**Kick-off: a robotic fish that monitors streams and lakes**

Freshwater research groups want to log water along a stretch without disturbing it. Propeller craft snag in weed and stir up the bed. We will build a swimming robotic fish for them, each one to order, about ten a year. Every group brings its own instrument, so fitting one must not mean a redesign. It is a mid-priced product: cost counts, but a lost fish costs the customer more.

What it has to do:

- Carry a 2 kg instrument that weighs nothing in water. The user must be able to shift it along the body without drilling.
- Beat its tail at any pace from 0.4 to 1.0 Hz, for an hour on one charge.
- Run on 11.1 V, because the groups own 12.6 V chargers for such packs. Charging must not open any sealed housing.
- Keep its electrical parts dry to IP68. It swims just under the surface in fresh water, not deep.
- Float level, and stay afloat with all power gone.
- Record its satellite position while it swims, even if the main battery is flat.
- Take start, stop and pace by radio from the bank, 10 m away.
- Let a wader in gloves stop it by hand.
- Let a technician change the worn parts of the tail with hand tools.

Without its instrument it must fit a crate 1250 mm long, 550 mm high and 400 mm wide inside, and weigh no more than 3.2 kg, so that one person can launch it.

We have a lathe, a mill, filament and resin printers, a laser cutter, a sheet-metal brake, sewing machines and a small welding bay. Castings, mouldings, composites, gear cutting, plating and circuit boards come from suppliers that accept small orders.

## Design

## What the water and the bank ask for

The crate leaves room for a fish 1100 mm long: 677 mm of rigid front and 423 mm of tail and fin. The worst load on the tail comes when weed holds it and the motor keeps turning. The worst load on the motor is a stall. Lifted in air, the instrument weighs 20 N.

## Choices that shape the fish

| Question | Taken | Turned down | Why |
|---|---|---|---|
| What bends the tail | One servo, two tendons, springy rods | A sealed servo in each of five joints | Five at 185 g are 925 g of the 3.2 kg, with five shaft seals |
| Body | Open, flooded frame with foam | Sealed hull | A hull puts nearly all its lift behind one seal; an open frame takes instruments on its rails |
| Motion | Crank that keeps turning one way | Servo that reverses | At 1 Hz the gears would reverse 7200 times an hour |
| Crank drive | Gear pair to a through shaft | Cranks on the servo itself | A servo has one driven end; the tendons run on both sides |
| Tendon | Nylon, 0.6 mm | Steel wire | See below |

## How hard the line may pull

The cranks have a 34 mm throw, which draws each tendon 30 mm forward of mid-stroke. From the rods' stiffness and the tendon's arms, the tail yields 0.79 mm per newton. Wet nylon adds 1/0.7 = 1.43 mm per newton, and I set it with 10 mm of stretch.

- Nylon, in air: (30 + 10) / (1.43 + 0.79) = 18 N. At the root: 18 × 59 mm / (2 rods × 2.65 mm³) = 200 MPa.
- A line without stretch: 30 / 0.79 = 38 N, and about 420 MPa.
- Nylon, tail held fast: 40 × 0.7 = 28 N, and at the root at most 28 × 59 / (2 × 2.65) = 312 MPa. The line breaks at 180 N.

So the line's stretch protects the rods. In water I estimate 240 MPa. Pultruded fibreglass breaks in bending at about 700 MPa, so a single pull won't break them; their life isn't shown.

## From servo to stroke

The servo gives 6.4 N m at stall and 67 rpm free, at 12 V. At 11.1 V and 1:1 it would turn at 62 × (1 − 0.75/5.9) = 54 rpm under a 0.75 N m load. That is 0.9 Hz, too slow. A 27-tooth wheel driving an 18-tooth pinion raises it by 1.5.

| At the crank | Needed | Available |
|---|---|---|
| Lasting torque | 0.3 N m, 0.5 at peaks (estimate) | 0.75 N m |
| Tail held | under 28 N × 34 mm = 0.95 N m | 3.7 N m peak |
| Speed | 60 rpm | 92 × (1 − 0.75/3.7) = 73 rpm |

At stall the teeth carry 3.7 / 0.0135 = 274 N, or 274 / (10 × 1.5 × 0.35) = 52 MPa. Acetal, which yields at about 65 MPa, bears that briefly, not for good. Acetal on stainless runs in water without grease. The 8 mm shaft turns in two acetal bushes. A third bush carries the wheel's outer end and relieves the servo's bearing.

## A tail that is stiff upright and soft sideways

Two pairs of 3 mm fibreglass rods run along the upper and lower edges, 88 to 146 mm apart, and overlap at the third support. There are no pins to silt up. The tendons cross in the fourth bay, so in air the front three bays bend about 18° one way while the last two bend about 3° back. A spring-wire fin, 416 mm tall, does the pushing.

## Staying level

Twelve pieces of closed-cell foam and two pods hold up the rest. Two more slabs of foam, 92 × 22 × 25 mm, sit on the dorsal plate just above the waterline, where they lift only once the fish settles. The whole fish displaces an estimated 2.91 l, against 2.77 kg, which leaves about 140 g in reserve. The larger pod can take in 125 g of water at most, reckoned as if it were empty; without the two slabs the reserve would be about 50 g, and that leak could sink the fish. Three stainless weights, 176 g together, slide 55 mm either way along the low rail. That moves the centre of gravity by 176 × 55 / 2770 = 3.5 mm. The upper half of the dorsal plate should stay dry, and the position logger sits there with its own cell.

## Dry parts, leads and the stop

The pack and power board share one pod, and the radio and log have the other. Each lid has a radial O-ring squeezed from 2.5 to 2.0 mm. The battery pod has a relief valve. A two-core lead feeds the servo, and a four-core lead links the servo and the control board. Both end in M8 plugs. The charger goes on the power lead's plug, with the magnet key in, so no pod is opened.

A magnet key holds a reed switch closed, and that switch holds the power on. A pull of about 8 N on the key's 16 mm high head cuts it.

## Materials and processes at ten a year

No tooling pays at this volume.

| Pieces | Material | Process | What it asks of the shape |
|---|---|---|---|
| Rails, post | Aluminium 6063-T6 | Anodised slotted profile, sawn; top rail cross-drilled | Square cuts; slots take nuts anywhere |
| Nose, dorsal and side plates, crank guard | Acrylic, 3 mm | Laser | Flat outlines |
| Mount, gear cover, cranks, links, bulkheads, supports, clamps, fittings, nose cheeks, brackets, bridge, key, hood, fin clips, tip eyes, tip links | PETG | Filament printing | A flat face for the bed; bearing seats reamed |
| Servo wheel | Acetal | Turned, hobbed | Hub and journal in line |
| Pinion | Stainless 316 | Turned, hobbed | Hub and bore in line |
| Tendon eyes | Acetal | Turned, cross-drilled | Plain pins |
| Crankshaft | Stainless 316 | Bright bar, tapped, cross-drilled | One diameter throughout |
| Pods, lids | ABS | Turned from rod | Round, ports drilled |
| Floats | Closed-cell foam | Laser | Slabs, glued |
| Skins, pouch, fin cloth | Polyester cloth | Cut hot, sewn or glued | Sleeves, tabs and folds |
| Fin wires, battens | Spring steel 301 | Rolled or cut | One radius, or straight |
| Dorsal packers | Plywood | Laser, varnished | Flat |
| Trim weights | Stainless 316 | Sawn, drilled | Plain blocks |

Bought in: circuit boards, servo, rods, battery pack, logger, bushes, seals, glands, corner brackets and screws.

## Building and mending

Rails and post come first, with their slot nuts loaded. The drive slides in from the rear, then come shaft, cover, guard, cranks and links. The tail is built on the bench and clamped between two bulkhead halves; the core float goes in before the second half. Tendons, side floats, pods, nose, bridge and the dorsal plate with its two slabs of foam follow, then the upper floats and the trim weights. The power lead is plugged in last.

Only the small fittings are bonded to the rods. Bulkhead, supports and fin clamp unbolt, so a spare set of rods, with its fittings and skins, goes in with hex keys and a spanner. The fourth skin's cemented tabs are peeled off, and the tendons that run through it are cut and replaced.

## Against the brief

| Target | Verdict |
|---|---|
| Crate 1250 × 550 × 400 mm | Met: 1100 × 484 × 352 mm |
| 3.2 kg | Rated 2.4 kg; fuller estimate 2.77 kg. To be weighed |
| 2 kg instrument, movable | Met in layout, on nuts in the low rail's lower slot, of which the 179 mm ahead of the pouch are free; trim to be tested |
| 0.4 to 1.0 Hz | To be tested in water; 1.2 Hz calculated at 0.75 N m |
| One hour | To be tested. The 1.1 Ah pack allows 1.1 A; swimming torque takes 4.5 × 0.45/6.4 = 0.32 A, plus idle losses and about 0.2 A for the control board |
| 11.1 V, charged closed | Met for 12.6 V, 1 A chargers, with an M8 adapter on the groups' chargers; what current theirs give is still to be asked |
| IP68 | To be tested on pods and servo, and on plugs, reed switch and logger |
| Floats level, powerless | To be tested; about 140 g in reserve |
| Position while swimming | To be tested; own cell, above the waterline |
| Radio at 10 m | To be tested |
| Stop by hand | To be tested with gloves; designed for a pull of about 8 N |
| Worn tail parts changed with hand tools | Met, with crimping pliers and contact cement too; skins and tendons change along with the rods |
| Weed and sediment | To be tested, once both cranks have their covers |
| Mid-range cost | Not costed |

Weak spots:

- It cannot steer, and its swimming speed is not known. The groups must be asked whether they can do without steering; if not, it needs a rudder. The speed is to be measured.
- Missed: fingers are not kept out of the cranks. The near crank is open and can nip a finger or catch weed. Only the far one is guarded, and only from behind. Each side needs a cover over the whole sweep of crank and link that keeps fingers out, and enough foam to carry that cover's weight in water, or it eats into the reserve that a flooded pod needs. Still to be worked out are how the near cover closes behind the crank, where the pouch lies only 4 mm from the link and the control board's lead passes close above it, what each cover is fixed to, and its weight.
- No fatigue test backs the rods. An hour at 1 Hz bends them 3600 times each way; a bending test at 240 MPa must set when they are changed.
- Lift acts only about 4 mm above the weight, so trim is delicate. An instrument that is heavy in water needs its own float.
- With the battery pod flooded only 140 − 125 = 15 g are left, half a percent of an estimated weight, so staying afloat isn't shown. The fish won't lie level, and whether the position logger then stays dry is to be tested, though 15 ml above water can't keep all of it clear. With both flooded it can still sink: they take in 125 + 61 = 186 g. It needs over 50 ml more foam above the waterline. The two slabs on the dorsal plate add 5 g high up, so the trim has to be checked with them on.
- A lasting stall draws about 4.2 A, which the 5 A fuse lets pass. That can overheat the servo and strip the wheel's teeth, so the controller stops the servo once the current it reports has stayed above 2 A for half a second, and waits for a new start by radio. A held tail alone takes up to 0.95 × 1.5 × 4.5/6.4 = 1.0 A, plus idle losses, and doesn't trip it. Limit and delay are to be confirmed by test.
- The aerial lies under water, so radio works only in fresh water and at short range.

The model below doesn't have the crank covers yet. I will not release it for building until they are in.

design.py (build123d, millimetres) builds the pieces and their assembly, and ends with product, the parts list, where each made piece names the folder of its shop programs. Its other words: bodies: what moves as one, the first standing still; joins: how the copies of a body hold; joints: a tree, each at 0 in the pose drawn; holds_by: the pair that keeps a setting, or hand, or load; loops: pins that close a linkage; couples: gears, screws, belts and cables; followers: pushed along until they touch; springs: their two ends; cables: drawn only; order: each copy with the way it comes from, and how far; show: about six seconds of the product at work; comes_out: pulls right out; slack: loose by nature, but captive; flexes: a piece that bends as the hinge; slings: cloth or cord fast to two bodies; yearly: how many are made in a year; spec: the ratings, loads, sizes and flows of such a product; drives: what moves each axis; tools: tool points with their payload; balances: it walks, flies, swims or balances. Part 1 of 3:

FILE: design.py
"""Tendon-driven robotic fish, 1.1 m: one servo turns a two-throw crank, and two crossed tendons bend a tail of fibreglass rods.

The fish heads along +x, from the bulkhead's rear face; heights count from its centre line. Most pieces are drawn lying on
their side: X forward, Y up, and Z outward from the fish's middle plane."""
import math

from build123d import *


CLEAR = {2: 2.4, 2.5: 2.9, 3: 3.4, 4: 4.5}  # clearance holes, ISO 273 medium
PITCH = {2: 0.4, 2.5: 0.45, 3: 0.5, 4: 0.7, 6: 0.75, 8: 1}  # M6 and M8 are fine threads
LEAD_IN = 0.5
CLOTH = 0.5
BOND = 0.2  # play of a rod in a socket, for the epoxy
WASHER_T = 0.8  # ISO 7089, M4
WALL = 3  # every print is solid; the big ones have pockets that flood and drain, or hold foam

# Frame: slotted profile 20 x 20, slot 6
PROFILE, SLOT, LIP, GROOVE_W, GROOVE_SIDE, GROOVE_DEEP, CORE_BORE = 20, 6, 1.6, 12, 3, 6.1, 4.2
FACE = PROFILE / 2
RAIL_Z, RAIL_START, POST_X, POST_H = 74, 13, 285, 208
RAIL_END = POST_X - FACE
RAIL_TOP, RAIL_INNER = RAIL_Z + FACE, RAIL_Z - FACE
CORNER, CORNER_W, CORNER_T, CORNER_HOLE = 20, 17, 3, 12

# Nose
NOSE_TIP, NOSE_H, NOSE_T = 677, 204, 3  # thickness
NOSE_ROOT = POST_X + FACE + 1
CHEEK_W, CHEEK_T, CHEEK_SCREW_Z, NOSE_BOLT_X = 46, 4, 76, 308
CHEEK_FLOAT_W, CHEEK_FLOAT_T, CHEEK_BOSS_D = 20, 10, 10

# Dorsal plate and position logger
PLATE_T = 3
DORSAL_X, DORSAL_BASE, DORSAL_H, DORSAL_TIP_R = 84, 124, 192, 30
BRACKET_XS, BRACKET_W, BRACKET_T, BRACKET_LOW, BRACKET_TOP, DORSAL_BOLT_Z = (35, 113), 24, 6, 61, 110, 97
BRACKET_SEAT, DORSAL_SEAT = 13, 12.5  # under the screw heads
PACKER_W, PACKER_H = 31, 37
HOOD_X, HOOD_Z, HOOD_W, HOOD_H, HOOD_T = 80, 236, 46, 64, 5
LOGGER_OFF, LOGGER_W, LOGGER_H, LOGGER_T = (-3, 6), 20, 42, 8
HOOD_SCREWS = [(-17, -24), (17, -24), (14, 18)]

# Side plates, their bridge and the stop switch
WING = [(153, 3), (207, 3), (208, 36), (192, 176), (131, 176), (133, 54), (153, 26)]
BRIDGE_X0, BRIDGE_X1, BRIDGE_W, BRIDGE_T = 153, 207, 50, 4
BRIDGE_SCREW_XS, WING_BOLTS = (160, 178), [(168, 19), (198, 20)]
BLOCK_L, BLOCK_W, BLOCK_H = 20, 30, 17
KEY_X, KEY_Z, KEY_WINDOW = 199, 98, (3, 6, 6)
KEY_T, KEY_H, KEY_IN, KEY_PLAY, KEY_HEAD_L, KEY_HEAD_H = 6, 7, 18, 0.3, 20, 16  # it goes in from the far side
MAGNET_D, MAGNET_L, LANYARD_EYE, EYE_HOLE = 4, 5, (183, 20), 3
MAGNET_BACK, DETENT_BACK = 4, 11  # from the key's tip
PLUNGER_L, PLUNGER_BALL, PLUNGER_STROKE = 9, 2.5, 0.8
REED_Y, REED_Z, REED_D, REED_L, REED_SCREW_X = -7.5, 96, 5, 16, 194

# Drive
CRANK_AT, THROW = (144, -8), 34
MODULE, WHEEL_TEETH, PINION_TEETH, BACKLASH, GEAR_W = 1.5, 27, 18, 0.2, 10
GEAR_LINE = 14  # slope from the crankshaft to the servo
GEAR_OUT = 11  # inner face of the teeth
SERVO_W, SERVO_H, SERVO_D, SERVO_END, SERVO_FRONT = 33.5, 58.5, 43, 13.75, 5
SERVO_HOLES = [(x, y) for x in (-13, 13) for y in (9.5, -40)]
SERVO_SOCKETS, SOCKET_D, SOCKET_L = [(-8, 17), (-30, 31)], 8, 7  # M8, for the controller and the battery: height from its axis, and out on the far side
PLUG_D, PLUG_RING, PLUG_BEND, PLUG_ARM = 10, 8, 13, 20
DISC_D, DISC_T, DISC_PILOT, DISC_PCD = 22, 3, 8, 16
SHAFT_D, SHAFT_HALF, PIN_D, DRIVE_PIN_OUT, DRIVE_PIN_L = 8, 46, 3, 33, 20  # bright bar h9
BUSH_PLAY, SHAFT_THREAD, SHAFT_DRILL = 0.06, 7.5, 9  # a bush's bore is E10 once it is pressed in
PINION_HUB_D, PINION_HUB_L = 16, 8
WHEEL_HUB_D, WHEEL_HUB_L, JOURNAL_D, DISC_SEAT, WHEEL_WASHER_T = DISC_D, GEAR_OUT - SERVO_FRONT - DISC_T, SHAFT_D - 0.05, DISC_D + 0.2, 0.5
MOUNT_X0, MOUNT_X1, TONGUE_H, CASE_R, TUBE_R, BRACE_W, BRACE_SLOPE = 156, 197, 2.5, 20, 8, 28, 28
CASE_OUT, CAVITY_OUT, HEADS_OUT, SEAT_D, SEAT_L = 27, 22, 23.5, 10, 4.5
LEG_SCREW_XS, LEG_SEAT, DRAIN_W, BOSS_D = (166, 186), 25, 6, 9
POCKET_TOP, POCKET_LOW, POCKET_DEEP, BRACE_SOLID = 33, -30, 18, 34
COVER_DOWELS, DOWEL_IN, DOWEL_SEAT = [(176, 52), (176, -54)], 7, PIN_D - 0.03
DOWEL_HOLE, DOWEL_HOLE_L = PIN_D + 0.2, 7  # in the cover, reamed in one set-up with its bushes' seats
LUGS, LUG_OUT = [((120, 13), -10), ((177, 20), 0)], SERVO_SOCKETS[0][1]  # clips of the grey lead
CRANK_IN, CRANK_WEB, CRANK_OUT, HUB_R, BOSS_R = CASE_OUT + 1.4, 42, 54, 14, 8
SERVO_BACK, SHROUD_IN, SHROUD_R, GUARD_R = SERVO_D - SERVO_FRONT, HUB_R + 0.8, 17.5, THROW + BOSS_R + 3  # round the far crank
LINK_L, LINK_W, LINK_T, LINK_NUT, LINK_FLANGE, LINK_SEAT = 43, 18, 8.5, 34, 0.75, 5.5
ADJUSTER_L, ADJUSTER_RANGE, ADJUSTER_HEAD, STOP_D, STOP_L = 30, 8, 4, 3, 5
TENDON_Y, TENDON_D, GUIDE_D = CRANK_OUT + LINK_FLANGE + LINK_T / 2, 0.6, 2

# Bulkhead
BULKHEAD_H, BULKHEAD_SIDE, BULKHEAD_TIP, FLANGE_END, FLANGE_SCREW_X = 176, 14, 66, 23, 18
EYE_X, EYE_D, EYE_L, EYE_PLAY = RAIL_START / 2, 8, 11, 0.2
WINDOW_IN, WINDOW_OUT = 3, 1.5  # beside the tendon, which slants inward behind its eye
BULKHEAD_BOLT_Z, BULKHEAD_SEAT = 64, 10
KNEE_LOW, KNEE_TOP, KNEE_TIP, KNEE_OUT = 20, BRACKET_LOW - 0.5, (44, 54), 28
BULKHEAD_POCKET_Z, BULKHEAD_POCKET_OUT = 56, 49  # open to the front

# Floats and trim weights. The prints are solid, so all lift comes from closed-cell foam and the two pods: 2.91 l for 2.77 kg. In fresh water the fish
# lies level with its weights at mid-travel and the upper half of the dorsal plate dry; its buoyancy acts 4 mm above its weight, about 13 mm when it is under
NEAR_FLOAT_T, BELLY_FLOAT_T, FAR_FLOAT_T, FLOAT_REAR, FLOAT_LOW, FLOAT_TOP, CORE_FRONT = 25, 15, 25, RAIL_START + 1, -41, 42, (104, 92)
POUCH_R, POUCH_FOLD_R, POUCH_REAR_LOW, POUCH_FRONT_LOW, POUCH_FRONT_TOP = 30, 6, FLANGE_END + 1, 96, 77
POUCH_NEAR, POUCH_FAR = FACE + NEAR_FLOAT_T + BELLY_FLOAT_T, FACE + FAR_FLOAT_T
POUCH_KNEE = [(FLOAT_REAR, 18), (36, FLOAT_TOP), (46, FLOAT_TOP)]
FRONT_FLOAT_T, FRONT_FLOAT_AT, FRONT_FLOAT_SLOPE, FRONT_FLOAT_NOTCH = 25, (198, 20), 26, (245, 46)
OUTER_FLOAT_REAR, OUTER_FLOAT_END = 214, (327, 71)
SHOULDER_FLOAT, BACK_FLOAT = (170, 202, 27, 78), (48, 100, 49, 71)  # rear, front, bottom, top
CREST_FLOAT = (38, 130, 181, 203)  # likewise; on the dorsal plate, dry until the fish settles. The pair displaces 101 ml and brings the whole reserve to about 140 g, more than the 125 g of water that the battery pod can take in
WEIGHT_X, WEIGHTS, WEIGHT_L, WEIGHT_H, WEIGHT_T, WEIGHT_DROP = 205, 3, 25, 30, 10, 10  # the stack slides 55 mm either way along the low rail

# Pods: centre, outside, bore, length of the body
CONTROL_AT, CONTROL_D, CONTROL_BORE, CONTROL_L = (74, 81), 58, 48, 50
BATTERY_AT, BATTERY_D, BATTERY_BORE, BATTERY_L = (222, 47), 68, 60, 60
POD_FLOOR, LID_T, SPIGOT_L, SPIGOT_PLAY, CORD, GLAND_DEEP, GLAND_W = 11, 6, 9, 0.2, 2.5, 2, 3.4
FOOT_D, FOOT_L, BAND_AT, BAND_W, BAND_T, WAIST_AT, WAIST_W, WAIST_DEEP = 50, 7, 14, 6, 1, 32, 6, 2
DISH_RIM, DISH_DEEP, LID_EDGE_R, PRY = 5, 0.8, 3, 2  # PRY: width and depth of the groove under a lid's rim, for a coin
SPIGOT_WALL, LID_HOLLOW, INSERT_D, INSERT_L = 4.5, 6, 5, 8
SHOULDER_D, SHOULDER_L, SCREW_HEAD_D, SCREW_CORD, RECESS_D, RECESS_DEEP = 5, 12, 9, 1.5, 7.4, 2.2  # the O-ring on the lid screw is squeezed by a fifth
HEAD_SEAT = SHOULDER_L - SPIGOT_L
POD_SCREW_X, THREAD_L, TAP_DRILL_L = 11, 7.5, 9
LEAD_D, THIN_LEAD_D, SEAL_T, SEAL_GAP = 4.4, 3, 1, 0.8
GLANDS = {6: (8, 5, 9), 8: (11, 6, 12)}  # thread: across flats, length of the thread, height
SERVO_ENTRY, BATTERY_ENTRY, VALVE_AT = (0, -17.5), (-14, 8), (14, 8)
LID_DOWEL, LID_DOWEL_D, LID_DOWEL_L, LID_DOWEL_IN = (0, (CONTROL_D + CONTROL_BORE) / 4), 2, 8, 5  # keeps the lid from twisting its lead
REED_ENTRY_AT, REED_ENTRY_ANGLE, REED_RISE_R, SPOT_FACE_D, SPOT_FACE = POD_FLOOR / 2, 55, 26.5, 10, 0.5
SHORT_POST, BOARD_T, CONTROL_BOARD_D, POWER_BOARD_D, BOARD_HOLE, POST_HOLE = 8, 1.6, 45, 56, 3.2, 9
CONTROL_POST, BATTERY_POST = (length - POD_FLOOR - SPIGOT_L for length in (CONTROL_L, BATTERY_L))
CONTROL_MOUNTS, POWER_MOUNTS = [(-18, 0), (18, 0)], [(-22.5, 5), (17.5, 16.3)]
VH, PH = 3.96, 2  # pitches of the keyed JST sockets
PLUG_H, LOOP_H, CORE_D, THIN_CORE_D = {VH: 16.5, PH: 8}, 7, 1.4, 0.9  # PLUG_H: mated, above the board
# Sockets: middle, direction of the row from pin 1, pins, pitch
SERVO_IN, AERIAL_PAD, AERIAL_R = ((0, -8.5), 180, 4, PH), (-9.5, 3), 22
PACK_IN, POWER_OUT, SWITCH_IN = ((19, 7), 0, 2, VH), ((-9.5, 17), 180, 3, VH), ((6, 22), 0, 2, PH)
POWER_PINS = (0, 2)  # the middle way is empty, so that neither power plug closes a circuit on the other's socket
PACK_LOOP = [((-21, -2), 90), ((-21, 12), 60), ((0, 25), 0), ((15, 18), -60)]  # the pack lifts out on its lead before it is unplugged
SLACK = [((10, -13), 45), ((15, 0), 90), ((0, 15), 180), ((-15, 2), 270), ((-8, -8), 0)]  # lets the control lid lift before it is unplugged
CELL_D, CELL_RING, PACK_L, PAD_T = 18.6, 19.5, 37, 12  # three 18350 cells; the lid squeezes their pad by a quarter

# Tail
SUPPORT_XS, CLAMP_X = (-56, -102, -165, -257), -296
ARM_YS, ANCHOR_Y = (46, 37, 28, 28), 11
GUIDES = ((0, 46), (0, 37), (1, 15), (-1, 28))  # lift and arm of each support's guide; the tendons cross between the last two, 2 mm apart
CROSSING_SLOT = (26, 6)  # in the fourth skin
ROD_D = 3
FRONT_ROD = ((0, 73), (SUPPORT_XS[2], 47.5))  # two points on the upper rod's axis
REAR_ROD = ((SUPPORT_XS[2], 53), (CLAMP_X, 44))
CAP_D, CAP_LOW, CAP_TOP, NECK_D, NECK_LOW, TANG_W, TANG_T, TANG_LOW, TANG_BOLT = 18, 6, 18, 10, 11, 8, 5, 23, 17
SPINE_W, HALF_T, HEAD_REAR, EAR_X, EAR_R, EAR_GUSSET, ARM_ROOT, ARM_R = 7, 5, 5.5, 12, 6, 36, 13, 7
CLAMP_W, CLAMP_H, CLAMP_T, CLAMP_SEAT, PAD_OUT, PAD_H = 15, 120, 6, 4, 14, 58
CLAMP_PAIR, CLAMP_OUTER = 6.5, 48  # the outer pairs of bolts stand just beyond the rods
CLAMP_FRONT, CLAMP_REAR = CLAMP_X + 8, CLAMP_X + 8 - CLAMP_W
HEM_KINK, HEM_KINK_R, HEM_RETURN = 15, 2.25, 10
STATIONS = (0, *SUPPORT_XS, CLAMP_X)
SLEEVE_GAPS = ((1.6, 6.5), (6.5, 6.5), (7.5, 9.5), (13, 36), (6, 8.5))  # bare rod ahead of and behind each skin panel
TAB_W, TAB_BELOW, PANEL_GAPS, PANEL_SCALLOPS = 8, 30, (0.5, 4, 7.5, 8, 4), (4, 0, 1, 0, 0)
ROD_E = 40000  # MPa
# The tendons are nylon monofilament that breaks at 180 N. Their stretch limits what the rods bear: 240 MPa at any beat, and 28 N of pull if the tail is held.
TENDON_RATE, PRESTRETCH = 0.7, 10  # N/mm when soaked, and mm as set at mid-stroke
BAY_RANGES = (12, 8, 8, 14, 5)  # degrees each way; in the last two bays, the water's load on the fin takes most of it

# Fin: both edges are arcs about points on the centre line
FIN_HALF, FIN_WIRE, BATTEN_D, BINDING_W = 208, 2, 1.5, 6  # the lower tip mirrors the upper
LEADING_X, LEADING_R, LEADING_END = -306, 248, 48
TRAILING_X, TRAILING_R, TRAILING_END = -400, 1150, 8.7
STITCH, THREAD_D = 9, 0.4
BATTEN_ANGLE, FIN_FLAG = 7.5, [(-423, FIN_HALF), (-411, FIN_HALF), (-391, 190), (-400, 176), (-413, 180)]
CLIP_BACK, CLIP_L, CLIP_W, CLIP_T, CLIP_SCREW, BATTEN_START = 4, 15, 9, 7, 4, 6.5
CLIP_TANG, CLIP_TANG_W, CLIP_TANG_T, CLIP_TANG_BOLT = 13, 6.4, 4, 9.5
TIP_SOCKET, TIP_SCREW, TIP_W, TIP_T, TIP_LINK_T = 6, 3.5, 8, 5, 2

UP, DOWN = (Align.CENTER, Align.CENTER, Align.MIN), (Align.CENTER, Align.CENTER, Align.MAX)
CUT = Mode.SUBTRACT


def sin(degrees):
    return math.sin(math.radians(degrees))


def cos(degrees):
    return math.cos(math.radians(degrees))


def polar(radius, angle, centre=(0, 0)):
    return centre[0] + radius * cos(angle), centre[1] + radius * sin(angle)


def bearing(a, b):
    return math.degrees(math.atan2(b[1] - a[1], b[0] - a[0]))


def height(rod, x):
    """Height of the upper rod's axis at x."""
    (x0, z0), (x1, z1) = rod
    return z0 + (z1 - z0) * (x - x0) / (x1 - x0)


def slope(rod):
    return bearing(rod[1], rod[0])


def both_ways(spots):
    return [(x, way * y) for x, y in spots for way in (1, -1)]


def socket_pins(socket):
    middle, angle, count, pitch = socket
    return [polar((n - (count - 1) / 2) * pitch, angle, middle) for n in range(count)]


SERVO_AT = polar(MODULE * (WHEEL_TEETH + PINION_TEETH) / 2, GEAR_LINE, CRANK_AT)
CRANK_ANGLE = bearing((EYE_X, 0), CRANK_AT) + 90  # mid-stroke: the throws stand square to the line from the tendons' eyes to the crankshaft
WHEEL_ANGLE = GEAR_LINE + 180 + 180 / WHEEL_TEETH - (CRANK_ANGLE - GEAR_LINE) * PINION_TEETH / WHEEL_TEETH
CRANK_PINS = [polar(THROW, CRANK_ANGLE + turn, CRANK_AT) for turn in (0, 180)]
LINK_ANGLES = [bearing((EYE_X, 0), pin) for pin in CRANK_PINS]
COVER_SCREWS = [(162, 26), (188, 25), polar(24, 180 - BRACE_SLOPE, CRANK_AT)]
DISC_SCREWS = [polar(DISC_PCD / 2, 90 * k) for k in range(4)]
BAY_RODS = (FRONT_ROD,) * 3 + (REAR_ROD,) * 2
ARMS = (TENDON_Y, *[arm for _, arm in GUIDES[:3]], -GUIDES[3][1], -ANCHOR_Y)  # of one tendon, from the bulkhead to the fin clamp
CROSSING_X = SUPPORT_XS[2] - SPINE_W / 2 + (SUPPORT_XS[3] - SUPPORT_XS[2] + SPINE_W) * ARMS[3] / (ARMS[3] - ARMS[4])
FITTING_ZS = [height(rod, x) for rod, x in zip((FRONT_ROD, FRONT_ROD, REAR_ROD, REAR_ROD), SUPPORT_XS)]
LEADING_CENTRE, TRAILING_CENTRE = (LEADING_X - LEADING_R, 0), (TRAILING_X - TRAILING_R, 0)
LEADING_CLIP_AT = polar(LEADING_R, BATTEN_ANGLE, LEADING_CENTRE)
TRAILING_CLIP_AT = polar((TRAILING_X - LEADING_CENTRE[0]) / cos(BATTEN_ANGLE), BATTEN_ANGLE, LEADING_CENTRE)
BATTEN_L = round(math.dist(LEADING_CLIP_AT, TRAILING_CLIP_AT) - 2 * BATTEN_START - 0.5)
CLIP_SCREWS = [polar(-CLIP_SCREW, BATTEN_ANGLE, LEADING_CLIP_AT), polar(CLIP_SCREW, BATTEN_ANGLE, TRAILING_CLIP_AT)]
TIP_EYES = [(polar(LEADING_R, LEADING_END, LEADING_CENTRE), LEADING_END + 90), (polar(TRAILING_R, TRAILING_END, TRAILING_CENTRE), TRAILING_END + 90)]
LEADING_BINDING, TRAILING_BINDING = (LEADING_R, BATTEN_ANGLE + 1.2, LEADING_END - 1.6, 1), (TRAILING_R, 1.35, TRAILING_END - 0.35, -1)
TIP_SCREWS = [polar(TIP_SCREW, angle, end) for end, angle in TIP_EYES]
TIP_LINK_L = math.dist(*TIP_SCREWS)
TIP_MIDDLE = polar(TIP_LINK_L / 2, bearing(*TIP_SCREWS), TIP_SCREWS[0])
TANG_BOLT_AT = polar(CLIP_TANG_BOLT, BATTEN_ANGLE, LEADING_CLIP_AT)
CLAMP_BOLTS = both_ways([*[(TANG_BOLT_AT[0] + x, z) for x in (0, CLAMP_PAIR) for z in (TANG_BOLT_AT[1], CLAMP_OUTER)], (CLAMP_X - 2, 20)])


# ---- Features that many pieces share; each works on the part or sketch that is being built


def level(z):
    return Plane.XY.offset(z)


def outline(points, mode=Mode.ADD):
    """A closed polygon, whichever way round its points run."""
    turn = sum(a[0] * b[1] - b[0] * a[1] for a, b in zip(points, [*points[1:], points[0]]))
    Polygon(*(points if turn > 0 else points[::-1]), align=None, mode=mode)


def oblong(x0, x1, y0, y1, radius=0, mode=Mode.ADD):
    with Locations(((x0 + x1) / 2, (y0 + y1) / 2)):
        RectangleRounded(x1 - x0, y1 - y0, radius, mode=mode) if radius else Rectangle(x1 - x0, y1 - y0, mode=mode)


def discs(spots, d, mode=Mode.ADD):
    with Locations(*spots):
        Circle(d / 2, mode=mode)


def block(x0, x1, y0, y1, z0, z1, mode=Mode.ADD):
    with Locations(((x0 + x1) / 2, (y0 + y1) / 2, (z0 + z1) / 2)):
        Box(x1 - x0, y1 - y0, z1 - z0, mode=mode)


def rounds(spots, d, z0, z1, mode=Mode.ADD):
    with Locations(*[(x, y, (z0 + z1) / 2) for x, y in spots]):
        Cylinder(d / 2, abs(z1 - z0), mode=mode)


def holes(spots, d, z0, z1):
    rounds(spots, d, z0, z1, CUT)


def bore(plane, d, length, mouth=0):
    """A hole from the plane's origin along its normal, with a lead-in."""
    with Locations(plane):
        Cylinder(d / 2, length, align=UP, mode=CUT)
        if mouth:
            Cone(d / 2 + mouth, d / 2, mouth, align=UP, mode=CUT)


def seats(spots, d, z0, z1, mouth=LEAD_IN):
    """Holes from z0 toward z1, with a lead-in."""
    for x, y in spots:
        bore(Plane((x, y, z0), z_dir=(0, 0, z1 - z0)), d, abs(z1 - z0), mouth)


def blind(plane, d, depth, mode=CUT):
    """What a twist drill takes out, with its point."""
    with Locations(plane):
        Cylinder(d / 2, depth, align=UP, mode=mode)
        with Locations((0, 0, depth)):
            Cone(d / 2, 0, 0.3 * d, align=UP, mode=mode)


def tapped(spots, d, z0, way, thread, drilled):
    for x, y in spots:
        mouth = Plane((x, y, z0), z_dir=(0, 0, way))
        bore(mouth, d, thread)
        blind(mouth, round(d - PITCH[d], 1), drilled)


def nut_pockets(spots, across, z0, z1):
    with BuildSketch(level(z0)) as pockets:
        with Locations(*spots):
            RegularPolygon(across / 2, 6, major_radius=False, rotation=30)
    extrude(pockets.sketch, amount=z1 - z0, mode=CUT)


def along(spot, angle, z=0):
    """A plane whose normal runs through the side view at that angle."""
    return Plane((*spot, z), x_dir=(-sin(angle), cos(angle), 0), z_dir=(cos(angle), sin(angle), 0))


def rod_grooves(rod, stop, mouth):
    """Blind grooves that the bolts draw shut on the rods; their mouths are eased."""
    for way in (1, -1):
        start, end = [(x, way * height(rod, x)) for x in (mouth + math.copysign(0.3, mouth - stop), stop)]
        bore(along(start, bearing(start, end)), ROD_D, math.dist(start, end), 0.8)


def flat(sketch, thickness, z0=0):
    with BuildPart() as plate:
        with BuildSketch(level(z0)):
            add(sketch)
        extrude(amount=thickness)
    return plate.part


# ---- Frame


def profile_section():
    core = FACE - GROOVE_DEEP
    groove = [(FACE, SLOT / 2), (FACE - LIP, SLOT / 2), (FACE - LIP, GROOVE_W / 2), (FACE - GROOVE_SIDE, GROOVE_W / 2), (core, GROOVE_W / 2 - GROOVE_DEEP + GROOVE_SIDE)]
    with BuildSketch() as section:
        RectangleRounded(PROFILE, PROFILE, 1.5)
        with PolarLocations(0, 4):
            Polygon(*groove, *[(x, -y) for x, y in groove[::-1]], align=None, mode=CUT)
        Circle(CORE_BORE / 2, mode=CUT)
    return section.sketch


def make_profile(length, cross_holes=()):
    with BuildPart() as profile:
        with BuildSketch(Plane.YZ):
            add(profile_section())
        extrude(amount=length)
        if cross_holes:
            holes([(x, 0) for x in cross_holes], CLEAR[3], -FACE, FACE)
    return profile.part


POD_SCREW_XS = [at[0] + way * POD_SCREW_X for at in (CONTROL_AT, BATTERY_AT) for way in (-1, 1)]


def make_top_rail():
    return make_profile(RAIL_END - RAIL_START, [x - RAIL_START for x in POD_SCREW_XS])


def make_low_rail():
    return make_profile(RAIL_END - RAIL_START)


def make_post():
    return make_profile(POST_H)


def make_corner_bracket():
    with BuildPart() as bracket:
        with BuildSketch():
            outline([(0, 0), (0, CORNER), (-CORNER_T, CORNER), (-CORNER, CORNER_T), (-CORNER, 0)])
        extrude(amount=CORNER_W / 2, both=True)
        block(-CORNER, -CORNER_T, CORNER_T, CORNER, 2.5 - CORNER_W / 2, CORNER_W / 2 - 2.5, CUT)
        bore(along((-CORNER_HOLE, 0), 90), CLEAR[4], CORNER_T)
        bore(along((0, CORNER_HOLE), 180), CLEAR[4], CORNER_T)
    return bracket.part


NOSE_BOLTS = [(NOSE_BOLT_X, z) for z in (CHEEK_SCREW_Z, 0, -CHEEK_SCREW_Z)]
CHEEK_SCREWS = both_ways([(POST_X, CHEEK_SCREW_Z)])


def nose_plate_outline():
    with BuildSketch() as plate:
        oblong(NOSE_ROOT, NOSE_TIP, -NOSE_H / 2, NOSE_H / 2, 2)
        discs(NOSE_BOLTS, 5, CUT)
    return plate.sketch


def make_nose_plate():
    return flat(nose_plate_outline(), NOSE_T)


def make_nose_cheek():
    with BuildPart() as cheek:
        with BuildSketch(level(NOSE_T / 2)):
            oblong(RAIL_END, RAIL_END + CHEEK_W, -POST_H / 2, POST_H / 2, 1.5)
        extrude(amount=FACE + CHEEK_T - NOSE_T / 2)
        chamfer(cheek.edges().group_by(Axis.Z)[-1], LEAD_IN)
        block(RAIL_END, POST_X + FACE + 0.2, -POST_H / 2, POST_H / 2, 0, FACE, CUT)  # rebate for the post
        holes(CHEEK_SCREWS + NOSE_BOLTS, CLEAR[4], 0, FACE + CHEEK_T)
        with BuildSketch(level(NOSE_T / 2)):
            add(cheek_float_outline())
        extrude(amount=CHEEK_FLOAT_T, mode=CUT)
    return cheek.part


def cheek_float_outline():
    with BuildSketch() as foam:
        with Locations((NOSE_BOLT_X, 0)):
            RectangleRounded(CHEEK_FLOAT_W, POST_H - 2 * WALL, 2)
        discs(NOSE_BOLTS, CHEEK_BOSS_D, CUT)
    return foam.sketch


def make_cheek_float():
    return flat(cheek_float_outline(), CHEEK_FLOAT_T)


# ---- Dorsal plate, logger, side plates and stop switch

DORSAL_BOLTS = [(x, DORSAL_BOLT_Z) for x in BRACKET_XS]
HOOD_SPOTS = [(HOOD_X + x, HOOD_Z + z) for x, z in HOOD_SCREWS]


def dorsal_plate_outline():
    half, rise = DORSAL_BASE / 2, DORSAL_H - DORSAL_TIP_R
    flank = (half**2 + rise**2 - DORSAL_TIP_R**2) / (2 * (half - DORSAL_TIP_R))  # upright at the base, tangent to the tip
    x, z = polar(DORSAL_TIP_R, bearing((half - flank, 0), (0, rise)), (0, RAIL_TOP + rise))
    with BuildSketch() as plate:
        with BuildLine():
            Line((DORSAL_X - half, RAIL_TOP), (DORSAL_X + half, RAIL_TOP))
            for way in (1, -1):
                TangentArc((DORSAL_X + way * half, RAIL_TOP), (DORSAL_X + way * x, z), tangent=(0, 1))
            ThreePointArc((DORSAL_X + x, z), (DORSAL_X, RAIL_TOP + DORSAL_H), (DORSAL_X - x, z))
        make_face()
        discs(DORSAL_BOLTS, 4, CUT)
        discs(HOOD_SPOTS, 3, CUT)
    return plate.sketch


def make_dorsal_plate():
    return flat(dorsal_plate_outline(), PLATE_T)


def dorsal_packer_outline():
    with BuildSketch() as packer:
        oblong(-BRACKET_W / 2, PACKER_W - BRACKET_W / 2, RAIL_TOP, RAIL_TOP + PACKER_H, 1)
        discs([(0, DORSAL_BOLT_Z)], CLEAR[3], CUT)
    return packer.sketch


def make_dorsal_packer():
    return flat(dorsal_packer_outline(), PLATE_T)


def make_dorsal_bracket():
    out = FACE + BRACKET_T
    with BuildPart() as bracket:
        with BuildSketch(level(1.5 * PLATE_T)):
            oblong(-BRACKET_W / 2, BRACKET_W / 2, BRACKET_LOW, BRACKET_TOP, 5)
        extrude(amount=out - 1.5 * PLATE_T)
        chamfer(bracket.edges().group_by(Axis.Z)[-1], LEAD_IN)
        block(-BRACKET_W, BRACKET_W, BRACKET_LOW, RAIL_TOP, 0, FACE, CUT)  # rebate for the rail
        holes([(0, RAIL_Z), (0, DORSAL_BOLT_Z)], CLEAR[3], 0, out)
        holes([(0, RAIL_Z)], 6.2, BRACKET_SEAT, out)
        nut_pockets([(0, DORSAL_BOLT_Z)], 5.8, DORSAL_SEAT, out)  # takes the head on one side, the nut on the other
        holes([(0, (RAIL_Z + DORSAL_BOLT_Z) / 2)], 3, out - 1, out)
    return bracket.part


def make_logger_hood():
    wall = 1.6
    with BuildPart() as hood:
        with BuildSketch():
            RectangleRounded(HOOD_W, HOOD_H, 3)
        extrude(amount=HOOD_T)
        chamfer(hood.edges().group_by(Axis.Z)[-1], 1)
        with BuildSketch(level(HOOD_T)):
            with Locations(LOGGER_OFF):
                SlotOverall(LOGGER_H + 2 * wall + 1.4, LOGGER_W + 2 * wall + 1.4, rotation=90)
        extrude(amount=LOGGER_T + wall - HOOD_T)
        fillet(hood.edges().group_by(Axis.Z)[-1], 3)
        with BuildSketch():
            with Locations(LOGGER_OFF):
                SlotOverall(LOGGER_H + 0.4, LOGGER_W + 0.4, rotation=90)
        pocket = extrude(amount=LOGGER_T, mode=Mode.PRIVATE)
        add(pocket.chamfer(1.5, None, pocket.edges().group_by(Axis.Z)[-1]), mode=CUT)
        holes(HOOD_SCREWS, 3, 0, HOOD_T - 0.8)  # for M2 inserts
    return hood.part


def make_logger():
    with BuildPart() as logger:
        with BuildSketch():
            SlotOverall(LOGGER_H, LOGGER_W, rotation=90)
        extrude(amount=LOGGER_T)
        fillet(logger.edges().group_by(Axis.Z)[-1], 2.5)
    return logger.part


def side_plate_outline():
    with BuildSketch() as plate:
        outline(WING)
        fillet(plate.vertices(), 3)
        discs(WING_BOLTS, CLEAR[3], CUT)
    return plate.sketch


def make_side_plate():
    return flat(side_plate_outline(), PLATE_T)


BRIDGE_Z = RAIL_TOP + PLATE_T
KEY_TIP = BLOCK_W / 2 - KEY_IN
PLUNGER_NOSE = KEY_X - KEY_T / 2 - KEY_PLAY / 2
KEY_EYE = (KEY_IN + KEY_HEAD_L - 4, KEY_HEAD_H - KEY_H / 2 - 4)


def make_bridge():
    """Drawn upright. It clamps both side plates on the rail, and its block holds the reed switch, the key and the key's detent."""
    with BuildPart() as bridge:
        with BuildSketch():
            oblong(BRIDGE_X0, BRIDGE_X1, -BRIDGE_W / 2, BRIDGE_W / 2, 3)
        extrude(amount=BRIDGE_T)
        with BuildSketch():
            oblong(BRIDGE_X1 - BLOCK_L, BRIDGE_X1, -BLOCK_W / 2, BLOCK_W / 2, 2)
        extrude(amount=BLOCK_H)
        chamfer(bridge.edges().group_by(Axis.Z)[-1], 1)
        holes([(x, 0) for x in BRIDGE_SCREW_XS], CLEAR[4], 0, BRIDGE_T)
        holes(both_ways(WING_BOLTS), CLEAR[3], 0, BRIDGE_T)
        with Locations((KEY_X, BLOCK_W / 2, KEY_Z - BRIDGE_Z)):
            Box(KEY_T + KEY_PLAY, 2 * KEY_IN, KEY_H + KEY_PLAY, mode=CUT)
        with Locations((KEY_X, -BLOCK_W / 2, KEY_Z - BRIDGE_Z)):
            Box(*KEY_WINDOW, mode=CUT)
        holes([(KEY_X, KEY_TIP + 1.5)], 3, KEY_Z - BRIDGE_Z, BLOCK_H)  # vent
        bore(along((BRIDGE_X1, REED_Y), 180, REED_Z - BRIDGE_Z), REED_D + 0.2, REED_L, LEAD_IN)
        for mouth, d, insert, depth in ((along((REED_SCREW_X, -BLOCK_W / 2), 90, REED_Z - BRIDGE_Z), 3, 4, BLOCK_W / 2 + REED_Y), (along((BRIDGE_X1 - BLOCK_L, KEY_TIP + DETENT_BACK), 0, KEY_Z - BRIDGE_Z), 4, 8, BLOCK_L / 2)):
            bore(mouth, d + 1, insert + 0.2)  # for the inserts of the set screw and the plunger
            bore(mouth, CLEAR[d], depth)
        x, y = LANYARD_EYE
        block(x - WALL / 2, x + WALL / 2, y - 4, y + 4, BRIDGE_T, BRIDGE_T + 7)
        bore(along((x - WALL, y), 0, BRIDGE_T + 3), EYE_HOLE, 2 * WALL)
    return bridge.part


def make_magnet_key():
    """Drawn flat, from its tip. A sprung ball drops into the notch, and lets go at a pull of about 8 N."""
    with BuildPart() as key:
        with BuildSketch():
            oblong(KEY_IN + 0.5, KEY_IN + KEY_HEAD_L, -KEY_H / 2, KEY_HEAD_H - KEY_H / 2, 3)
            outline([(0, 1 - KEY_H / 2), (1, -KEY_H / 2), (KEY_IN + 4, -KEY_H / 2), (KEY_IN + 4, KEY_H / 2), (1, KEY_H / 2), (0, KEY_H / 2 - 1)])
            discs([KEY_EYE], EYE_HOLE, CUT)
        extrude(amount=KEY_T / 2, both=True)
        holes([(MAGNET_BACK, 0)], MAGNET_D + BOND, KEY_T / 2 - MAGNET_L, KEY_T / 2)
        deep = PLUNGER_STROKE - KEY_PLAY / 2 + PLUNGER_BALL / 2 * (math.sqrt(2) - 1)
        with BuildSketch(Plane.XZ):
            outline([(DETENT_BACK - deep, -KEY_T / 2), (DETENT_BACK, deep - KEY_T / 2), (DETENT_BACK + deep, -KEY_T / 2)])
            outline([(0, -KEY_T / 2), (0, 1 - KEY_T / 2), (2, -KEY_T / 2)])  # ramp for the ball
        extrude(amount=KEY_H / 2, both=True, mode=CUT)
    return key.part


# ---- Drive


def brace_float_outline():
    with BuildSketch() as foam:
        with Locations(Pos(CRANK_AT) * Rot(0, 0, 180 - BRACE_SLOPE)):
            oblong(BRACE_SOLID, 170, WALL - BRACE_W / 2, BRACE_W / 2 - WALL)
        oblong(RAIL_START + WALL, MOUNT_X0, 0, RAIL_INNER - WALL, mode=Mode.INTERSECT)
    return foam.sketch


def make_brace_float():
    return flat(brace_float_outline(), POCKET_DEEP)


def make_motor_mount():
    """Stands between the rails on two tongues; its brace takes the tendons' pull to the corner of rail and bulkhead."""
    top, rear, (x, z) = RAIL_INNER - 0.1, RAIL_START + 0.2, SERVO_AT
    with BuildPart() as mount:
        with BuildSketch(level(-FACE)):
            with Locations(Pos(CRANK_AT) * Rot(0, 0, 180 - BRACE_SLOPE)):
                Rectangle(170, BRACE_W, align=(Align.MIN, Align.CENTER))
            oblong(rear, MOUNT_X1, -top, top, mode=Mode.INTERSECT)
            oblong(MOUNT_X0, MOUNT_X1, -top, top)
            discs([CRANK_AT], 2 * CASE_R)
        extrude(amount=PROFILE)
        block(MOUNT_X0, MOUNT_X1, -top - TONGUE_H, top + TONGUE_H, 0.15 - SLOT / 2, SLOT / 2 - 0.15)
        chamfer(mount.edges().filter_by(Axis.Y).group_by(Axis.X)[-1].filter_by(lambda e: abs(e.center().Y) > top), LEAD_IN)
        with BuildSketch(level(-FACE)):
            oblong(MOUNT_X0 + WALL, MOUNT_X1 - WALL, POCKET_TOP, top - WALL, 2)
            oblong(MOUNT_X0 + WALL, MOUNT_X1 - WALL, WALL - top, z + SERVO_END - SERVO_H - WALL, 2)
            discs(COVER_DOWELS[:1], BOSS_D, CUT)
            with Locations(COVER_DOWELS[1]):
                Rectangle(BOSS_D, 2 * BOSS_D, mode=CUT)
            add(brace_float_outline())
        extrude(amount=POCKET_DEEP, mode=CUT)
        rounds([CRANK_AT], 2 * TUBE_R, -CASE_OUT, -FACE)
        with BuildSketch(level(-FACE)):  # the shroud closes the nip between the far crank's hub and the servo
            with Locations(Pos(CRANK_AT) * Rot(0, 0, CRANK_ANGLE)):
                Circle(SHROUD_R)
                Circle(SHROUD_IN, mode=CUT)
                oblong(-2 * SHROUD_R, 0, -DRAIN_W / 2, DRAIN_W / 2, mode=CUT)  # drain, and the way in for the drive pin
        extrude(amount=FACE - SERVO_BACK)
        for spot, angle in LUGS:
            with BuildSketch(along(spot, angle, -LUG_OUT)):
                oblong(-4, 4, -4, LUG_OUT - FACE)
                Circle(THIN_LEAD_D / 2 + 0.1, mode=CUT)
                outline([(-THIN_LEAD_D / 2 - 0.4, -4), (THIN_LEAD_D / 2 + 0.4, -4), (THIN_LEAD_D / 2 - 0.4, 0), (0.4 - THIN_LEAD_D / 2, 0)], CUT)  # the lead snaps in here
            extrude(amount=3, both=True)
        block(x - SERVO_W / 2 - 0.2, x + SERVO_W / 2 + 0.2, z + SERVO_END - SERVO_H - 0.2, z + SERVO_END + 0.2, -SERVO_BACK, SERVO_FRONT, CUT)
        holes([SERVO_AT], DISC_SEAT, SERVO_FRONT, FACE)  # reamed; it centres the servo by its disc
        holes([SERVO_AT], WHEEL_HUB_D + 2, SERVO_FRONT + DISC_T - 0.5, FACE)
        screws = [(x + a, z + b) for a, b in SERVO_HOLES]
        holes(screws, CLEAR[2.5], SERVO_FRONT, FACE)
        holes(screws, 5, FACE - 2.5, FACE)
        holes([CRANK_AT], SHAFT_D + 1, -CASE_OUT, FACE)
        holes([CRANK_AT], PINION_HUB_D + 3, GEAR_OUT - PINION_HUB_L - 1, FACE)
        seats([CRANK_AT], SEAT_D, -CASE_OUT, SEAT_L + 1.5 - CASE_OUT)  # H7, for the bush
        holes(COVER_SCREWS, 5, FACE - 12, FACE)  # for M4 inserts
        seats(COVER_DOWELS, DOWEL_SEAT, FACE, FACE - DOWEL_IN, 0.3)
    return mount.part


def make_gear_cover():
    """Carries the outer bearings of crankshaft and wheel. It is open at top and bottom, so that it drains and can be rinsed through."""
    (x, z), legs, middle = SERVO_AT, [(leg, -RAIL_Z) for leg in LEG_SCREW_XS], sum(LEG_SCREW_XS) / 2
    with BuildPart() as cover:
        with BuildSketch(level(FACE)) as plan:
            outline([(MOUNT_X0, 1 - RAIL_TOP), (MOUNT_X1 - 2, 1 - RAIL_TOP), (MOUNT_X1 - 2, z - 26), (x + 30, z - 13), (x + 30, z + 9), (MOUNT_X1, z + 20), (MOUNT_X1, RAIL_INNER - 1), (MOUNT_X0, RAIL_INNER - 1)])
            fillet(plan.vertices(), 3)
            discs([CRANK_AT], 2 * CASE_R)
            discs(COVER_SCREWS[2:], 14)
            discs([SERVO_AT], 53)
            discs([BATTERY_AT], BATTERY_D + 2, CUT)
        extrude(amount=CASE_OUT - FACE)
        with BuildSketch(level(FACE)):
            oblong(MOUNT_X0 + WALL, BATTERY_AT[0] - BATTERY_D / 2 - 1 - WALL, POCKET_TOP, RAIL_INNER - 1 - WALL, 2)
            oblong(MOUNT_X0 + WALL, MOUNT_X1 - 2 - WALL, -RAIL_INNER - WALL, POCKET_LOW, 2)
            discs(COVER_DOWELS, BOSS_D, CUT)
        extrude(amount=CASE_OUT - FACE - WALL, mode=CUT)
        with BuildSketch(level(FACE)):
            oblong(middle - DRAIN_W / 2, middle + DRAIN_W / 2, -RAIL_TOP, RAIL_INNER)
            oblong(CRANK_AT[0] - DRAIN_W / 2, CRANK_AT[0] + DRAIN_W / 2, CRANK_AT[1] - 2 * CASE_R, CRANK_AT[1])
            discs(COVER_DOWELS, BOSS_D + 1, CUT)
            discs([SERVO_AT], MODULE * (WHEEL_TEETH + 2) + 2)
            discs([CRANK_AT], MODULE * (PINION_TEETH + 2) + 2)
        extrude(amount=CAVITY_OUT - FACE, mode=CUT)
        holes([SERVO_AT], DISC_PCD + 8, CAVITY_OUT, HEADS_OUT)
        seats([CRANK_AT, SERVO_AT], SEAT_D, CASE_OUT, CAVITY_OUT)  # H7, for the bushes
        holes(COVER_SCREWS + legs, CLEAR[4], FACE, CASE_OUT)
        holes(legs, 8.5, LEG_SEAT, CASE_OUT)
        seats(COVER_DOWELS, DOWEL_HOLE, FACE, FACE + DOWEL_HOLE_L, 0.3)
    return cover.part


GUARD_HOLES = SERVO_HOLES[2:]


def crank_guard_outline():
    """Lies on the servo's back just under the far crank, so that the crank sweeps no edge."""
    x, z = SERVO_AT
    with BuildSketch() as guard:
        oblong(CRANK_AT[0], x + SERVO_W / 2 + 2, z + SERVO_END - SERVO_H - 1, z + SERVO_END + 1, 4)
        discs([CRANK_AT], 2 * GUARD_R)
        discs([CRANK_AT], 2 * SHROUD_IN, CUT)
        discs([(x + a, z + b) for a, b in GUARD_HOLES], CLEAR[2.5], CUT)
    return guard.sketch


def make_crank_guard():
    return flat(crank_guard_outline(), PLATE_T)


def make_servo_case():
    with BuildPart() as case:
        with BuildSketch():
            oblong(-SERVO_W / 2, SERVO_W / 2, SERVO_END - SERVO_H, SERVO_END, 3)
        extrude(amount=-SERVO_D)
        chamfer(case.edges().group_by(Axis.Z)[0], 1.5)
        for seam in (12, SERVO_D - 8):  # joints of the three-part case
            with BuildSketch(level(-seam)):
                oblong(-SERVO_W, SERVO_W, -SERVO_H, SERVO_H)
                oblong(0.3 - SERVO_W / 2, SERVO_W / 2 - 0.3, SERVO_END - SERVO_H + 0.3, SERVO_END - 0.3, 2.7, CUT)
            extrude(amount=0.5, mode=CUT)
        holes([(0, 0)], 10.05, -8.2, 0)
        holes(SERVO_HOLES, 2.5, -7, 0)
        holes(SERVO_HOLES, 2.5, -SERVO_D, 7 - SERVO_D)
        with Locations(*[along((SERVO_W / 2 - 1, y), 0, -SERVO_FRONT - out) for y, out in SERVO_SOCKETS]):
            Cylinder(SOCKET_D / 2, SOCKET_L + 1, align=UP)
    return case.part


def make_servo_plug():
    """Angled; its ring screws onto the servo's socket, and the lead leaves along X."""
    with BuildPart() as plug:
        rounds([(0, 0)], PLUG_D, 1, 1 + PLUG_RING)
        rounds([(0, 0)], PLUG_D - 1, 1 + PLUG_RING, PLUG_BEND + PLUG_D / 2)
        fillet(plug.edges().group_by(Axis.Z)[-1], 0.8)
        with Locations(along((0, 0), 0, PLUG_BEND)):
            Cone(PLUG_D / 2 - 1.2, PLUG_D / 2 - 2, PLUG_ARM, align=UP)
        holes([(0, 0)], SOCKET_D, 0, SOCKET_L)
    return plug.part


def make_servo_output():
    with BuildPart() as output:
        rounds([(0, 0)], 10, -8, 0.2)
        rounds([(0, 0)], DISC_D, 0.2, DISC_T)
        rounds([(0, 0)], DISC_PILOT - 0.05, DISC_T, DISC_T + 2)
        holes(DISC_SCREWS, 2.5, 0.2, DISC_T)
    return output.part


def gear_outline(teeth):
    """Involute teeth of 20 degrees, the first along +X."""
    pitch = MODULE * teeth / 2
    base, tip, root = pitch * cos(20), pitch + MODULE, pitch - 1.25 * MODULE
    involute = lambda r: math.degrees(math.sqrt(r * r - base * base) / base - math.acos(base / r))
    half = lambda r: 90 / teeth - math.degrees(BACKLASH / 2 / pitch) + involute(pitch) - involute(max(r, base))
    radii = [base + (tip - base) * share for share in (0, 0.08, 0.25, 0.5, 0.75, 1)]
    with BuildSketch() as gear:
        with BuildLine():
            for k in range(teeth):
                middle, following = k * 360 / teeth, (k + 1) * 360 / teeth
                for way in (-1, 1):
                    Line(polar(root, middle + way * half(root)), polar(base, middle + way * half(base)))
                    Spline([polar(r, middle + way * half(r)) for r in radii])
                ThreePointArc(polar(tip, middle - half(tip)), polar(tip, middle), polar(tip, middle + half(tip)))
                ThreePointArc(polar(root, middle + half(root)), polar(root, (middle + following) / 2), polar(root, following - half(root)))
        make_face()
    return gear.sketch


def make_servo_wheel():
    """Its journal runs in a bush in the cover, which takes three fifths of the tooth load off the servo's bearing."""
    with BuildPart() as wheel:
        with BuildSketch():
            add(gear_outline(WHEEL_TEETH))
        extrude(amount=GEAR_W)
        rounds([(0, 0)], WHEEL_HUB_D, -WHEEL_HUB_L, 0)
        rounds([(0, 0)], JOURNAL_D, GEAR_W, CASE_OUT - GEAR_OUT)
        chamfer(wheel.edges().group_by(Axis.Z)[-1], 0.3)
        seats([(0, 0)], DISC_PILOT, -WHEEL_HUB_L, 0, 0.3)
        holes(DISC_SCREWS, CLEAR[2.5], -WHEEL_HUB_L, GEAR_W)
    return wheel.part


def make_crank_pinion():
    with BuildPart() as pinion:
        with BuildSketch():
            add(gear_outline(PINION_TEETH))
        extrude(amount=GEAR_W)
        rounds([(0, 0)], PINION_HUB_D, -PINION_HUB_L, 0)
        seats([(0, 0)], SHAFT_D, -PINION_HUB_L, GEAR_W, 0.3)
        bore(along((-PINION_HUB_D / 2, 0), 0, -PINION_HUB_L / 2), PIN_D, PINION_HUB_D)
    return pinion.part


SHAFT_PINS = (DRIVE_PIN_OUT, GEAR_OUT - PINION_HUB_L / 2, -DRIVE_PIN_OUT)


def make_crankshaft():
    with BuildPart() as shaft:
        Cylinder(SHAFT_D / 2, 2 * SHAFT_HALF)
        chamfer(shaft.edges().filter_by(GeomType.CIRCLE), LEAD_IN)
        for way in (1, -1):
            tapped([(0, 0)], 4, way * SHAFT_HALF, -way, SHAFT_THREAD, SHAFT_DRILL)
        for z in SHAFT_PINS:
            bore(along((-SHAFT_D / 2, 0), 0, z), PIN_D, SHAFT_D)
    return shaft.part


CRANK_HOLES = [(THROW, 0), (THROW / 2, 0)]  # full and half stroke


def make_crank():
    taper = math.degrees(math.acos((HUB_R - BOSS_R) / THROW))
    with BuildPart() as crank:
        with BuildSketch(level(CRANK_WEB)):
            with BuildLine():
                ThreePointArc(polar(HUB_R, taper), (-HUB_R, 0), polar(HUB_R, -taper))
                ThreePointArc(polar(BOSS_R, -taper, (THROW, 0)), (THROW + BOSS_R, 0), polar(BOSS_R, taper, (THROW, 0)))
                for way in (1, -1):
                    Line(polar(HUB_R, way * taper), polar(BOSS_R, way * taper, (THROW, 0)))
            make_face()
        extrude(amount=CRANK_OUT - CRANK_WEB)
        chamfer(crank.edges().group_by(Axis.Z)[-1], LEAD_IN)
        rounds([(0, 0)], 2 * HUB_R, CRANK_IN, CRANK_WEB)
        seats([(0, 0)], SHAFT_D + 0.15, CRANK_IN, SHAFT_HALF)
        with BuildSketch(level(CRANK_IN)):
            RectangleRounded(DRIVE_PIN_L + 0.6, PIN_D + 0.15, 0.5)  # slot for the drive pin
        extrude(amount=DRIVE_PIN_OUT + PIN_D / 2 + 0.3 - CRANK_IN, mode=CUT)
        holes([(0, 0)], CLEAR[4], SHAFT_HALF, CRANK_OUT)
        holes([(0, 0)], 7.8, CRANK_OUT - 4, CRANK_OUT)
        holes(CRANK_HOLES, 4, CRANK_OUT - 9, CRANK_OUT)  # for M3 inserts
    return crank.part

def make_link():
    """Turns on the crank pin. The tendon runs through a hollow screw in its rear end, and a lock nut in its window keeps the setting."""
    with BuildPart() as link:
        with BuildSketch():
            oblong(-LINK_L, 0, -LINK_W / 2, LINK_W / 2, 4)
            oblong(-LINK_W, 0, -LINK_W / 2, LINK_W / 2)
            Circle(LINK_W / 2)
        extrude(amount=LINK_T)
        chamfer(link.edges().group_by(Axis.Z)[-1], 1)
        seats([(0, 0)], LINK_SEAT, 0, LINK_T)  # H7, for the bush
        across, _, high = NUTS[4]
        block(-LINK_NUT, high + 0.3 - LINK_NUT, -across / 2 - 0.1, across / 2 + 0.1, 0, LINK_T, CUT)
        bore(along((-LINK_L, 0), 0, LINK_T / 2), 4.3, ADJUSTER_L + STOP_L + 1, LEAD_IN)
        block(-18, -16.5, -LINK_W / 2, LINK_W / 2 - 4, LINK_T - 0.8, LINK_T, CUT)
        for x in (-30, -2):
            block(x - 5, x + 5, 5.2, 6.4, LINK_T - 0.8, LINK_T, CUT)
    return link.part


def make_tendon_eye():
    with BuildPart() as eye:
        Cylinder((EYE_D - EYE_PLAY) / 2, EYE_L)
        chamfer(eye.edges().filter_by(GeomType.CIRCLE), LEAD_IN)
        for angle in (0, 180):
            bore(along(polar((EYE_PLAY - EYE_D) / 2, angle), angle), GUIDE_D, EYE_D, LEAD_IN)
    return eye.part


# ---- Bulkhead, floats and pouch

FLANGE_SCREWS = both_ways([(FLANGE_SCREW_X, RAIL_Z)])
BULKHEAD_BOLTS = both_ways([(EYE_X, BULKHEAD_BOLT_Z)])
ROD_ENDS = [RAIL_START - 2, SUPPORT_XS[0] - 1, SUPPORT_XS[1] - 1, SUPPORT_XS[2] - NECK_D / 2], [SUPPORT_XS[2] + NECK_D / 2, SUPPORT_XS[3] - 1, CLAMP_REAR + 2]


def make_near_bulkhead():
    """One half: the front rods and the skin are clamped between it and the other, and its arm guides a tendon."""
    top, waist, tip = BULKHEAD_H / 2, 52, 9
    with BuildPart() as half:
        with BuildSketch(Plane.YZ) as kite:
            with BuildLine():
                Polyline((waist, BULKHEAD_SIDE), (top, BULKHEAD_SIDE), (top, CLOTH / 2), (-top, CLOTH / 2), (-top, BULKHEAD_SIDE), (-waist, BULKHEAD_SIDE))
                Line((-tip, BULKHEAD_TIP), (tip, BULKHEAD_TIP))
                for way in (1, -1):
                    SagittaArc((way * waist, BULKHEAD_SIDE), (way * tip, BULKHEAD_TIP), way * 6)
            make_face()
            fillet(kite.vertices().group_by(Axis.Y)[-1], 5)
        extrude(amount=RAIL_START)
        with BuildSketch(level(FACE)):
            oblong(RAIL_START, FLANGE_END, KNEE_TOP, top)
            oblong(RAIL_START, FLANGE_END, 1 - RAIL_TOP, -RAIL_INNER)
        extrude(amount=BULKHEAD_SIDE - FACE)
        with BuildSketch(level(FACE + 0.2)):  # the knee above the floats
            outline([(RAIL_START, KNEE_LOW), KNEE_TIP, (KNEE_TIP[0], KNEE_TOP), (RAIL_START, KNEE_TOP)])
            oblong(0, RAIL_START, KNEE_LOW, BULKHEAD_BOLT_Z - 5)
        extrude(amount=KNEE_OUT - FACE - 0.2)
        with BuildSketch(Plane.YZ.offset(WALL)):
            offset(kite.sketch_local, -WALL)
            oblong(KNEE_LOW, BULKHEAD_POCKET_Z, FACE, KNEE_OUT)
            oblong(-BULKHEAD_POCKET_Z, BULKHEAD_POCKET_Z, 0, BULKHEAD_POCKET_OUT, mode=Mode.INTERSECT)
            oblong(-top, top, KNEE_OUT - WALL, KNEE_OUT, mode=CUT)  # a rib, which runs on as the knee's face
        extrude(amount=KNEE_TIP[0], mode=CUT)
        rod_grooves(FRONT_ROD, ROD_ENDS[0][0], 0)
        holes(FLANGE_SCREWS, CLEAR[4], FACE, BULKHEAD_SIDE)
        holes(BULKHEAD_BOLTS, CLEAR[3], 0, BULKHEAD_SIDE)
        nut_pockets(BULKHEAD_BOLTS, 5.8, BULKHEAD_SEAT, BULKHEAD_SIDE + 1)
        seats([(EYE_X, 0)], EYE_D + EYE_PLAY, BULKHEAD_TIP, TENDON_Y - EYE_L / 2 - 0.2)
        block(0, RAIL_START, -3, 3, TENDON_Y - WINDOW_IN, TENDON_Y + WINDOW_OUT, CUT)  # window for the tendon's swing
    return half.part


def make_far_bulkhead():
    with BuildPart() as half:
        add(make_near_bulkhead().mirror(Plane.XZ))
    return half.part


def core_float_outline():
    under_brace = lambda x: CRANK_AT[1] + (CRANK_AT[0] - x) * sin(BRACE_SLOPE) / cos(BRACE_SLOPE) - BRACE_W / 2 / cos(BRACE_SLOPE)
    with BuildSketch() as foam:
        outline([(FLOAT_REAR, -RAIL_INNER), (CORE_FRONT[0], -RAIL_INNER), (CORE_FRONT[1], under_brace(CORE_FRONT[1])), (FLOAT_REAR, under_brace(FLOAT_REAR))])
    return foam.sketch


def make_core_float():
    return flat(core_float_outline(), PROFILE)


POUCH_LOW = POUCH_R - RAIL_TOP
POUCH_SIDE = [(POUCH_FRONT_LOW, POUCH_LOW), (POUCH_FRONT_TOP, FLOAT_TOP), *POUCH_KNEE[::-1], (FLOAT_REAR, POUCH_LOW + 8), (POUCH_REAR_LOW, POUCH_LOW)]


def side_float_outline():
    with BuildSketch() as foam:
        outline(POUCH_SIDE[:2] + POUCH_SIDE[3:])
        oblong(0, POUCH_FRONT_LOW, -RAIL_TOP, FLOAT_LOW, mode=CUT)
    return foam.sketch


def make_near_float():
    return flat(side_float_outline(), NEAR_FLOAT_T)


def make_belly_float():
    return flat(side_float_outline(), BELLY_FLOAT_T)


def make_far_float():
    return flat(side_float_outline(), FAR_FLOAT_T)


def make_pouch():
    """Cloth round the floats: under the low rail, up both sides, and folded over their tops."""
    far_side, near_side = -POUCH_FAR, POUCH_NEAR
    with BuildPart() as pouch:
        with BuildSketch(Plane.YZ):
            for grow, mode in ((CLOTH, Mode.ADD), (0, CUT)):
                oblong(-RAIL_TOP - grow, 0, far_side - grow, near_side + grow, POUCH_R + grow, mode)
                oblong(-FLOAT_TOP, FLOAT_TOP + POUCH_FOLD_R + grow, far_side - grow, near_side + grow, POUCH_FOLD_R + grow, mode)
            oblong(0, RAIL_INNER, -FACE - 1, FACE + 1, mode=CUT)
        extrude(amount=POUCH_FRONT_LOW)
        with BuildSketch():
            outline(POUCH_SIDE)
            oblong(POUCH_REAR_LOW, POUCH_FRONT_LOW, -RAIL_TOP - 1, POUCH_LOW)
            oblong(POUCH_KNEE[-1][0], POUCH_FRONT_TOP, FLOAT_TOP, RAIL_INNER)
        extrude(amount=near_side + 1, both=True, mode=Mode.INTERSECT)
    return pouch.part


def front_float_low(x):
    return x, FRONT_FLOAT_AT[1] - (x - FRONT_FLOAT_AT[0]) * sin(FRONT_FLOAT_SLOPE) / cos(FRONT_FLOAT_SLOPE)


def inner_float_outline():
    """Behind the battery pod; its gland and its relief valve stand in the notch."""
    notch_x, notch_z = FRONT_FLOAT_NOTCH
    with BuildSketch() as foam:
        outline([FRONT_FLOAT_AT, front_float_low(RAIL_END), (RAIL_END, RAIL_INNER), (notch_x, RAIL_INNER), FRONT_FLOAT_NOTCH, (FRONT_FLOAT_AT[0], notch_z)])
        fillet(foam.vertices(), 4)
    return foam.sketch


def outer_float_outline():
    front, top = OUTER_FLOAT_END
    with BuildSketch() as foam:
        outline([front_float_low(OUTER_FLOAT_REAR), front_float_low(front), OUTER_FLOAT_END, (OUTER_FLOAT_REAR, top)])
        fillet(foam.vertices(), 4)
        discs([(NOSE_BOLT_X, 0)], 18, CUT)  # for the spanner on the middle nose nut
    return foam.sketch


def block_float_outline(sides):
    with BuildSketch() as foam:
        oblong(*sides, 4)
    return foam.sketch


def make_shoulder_float():
    return flat(block_float_outline(SHOULDER_FLOAT), FRONT_FLOAT_T)


def make_back_float():
    return flat(block_float_outline(BACK_FLOAT), FRONT_FLOAT_T)


def make_crest_float():
    return flat(block_float_outline(CREST_FLOAT), FRONT_FLOAT_T)


def make_inner_float():
    return flat(inner_float_outline(), FRONT_FLOAT_T)
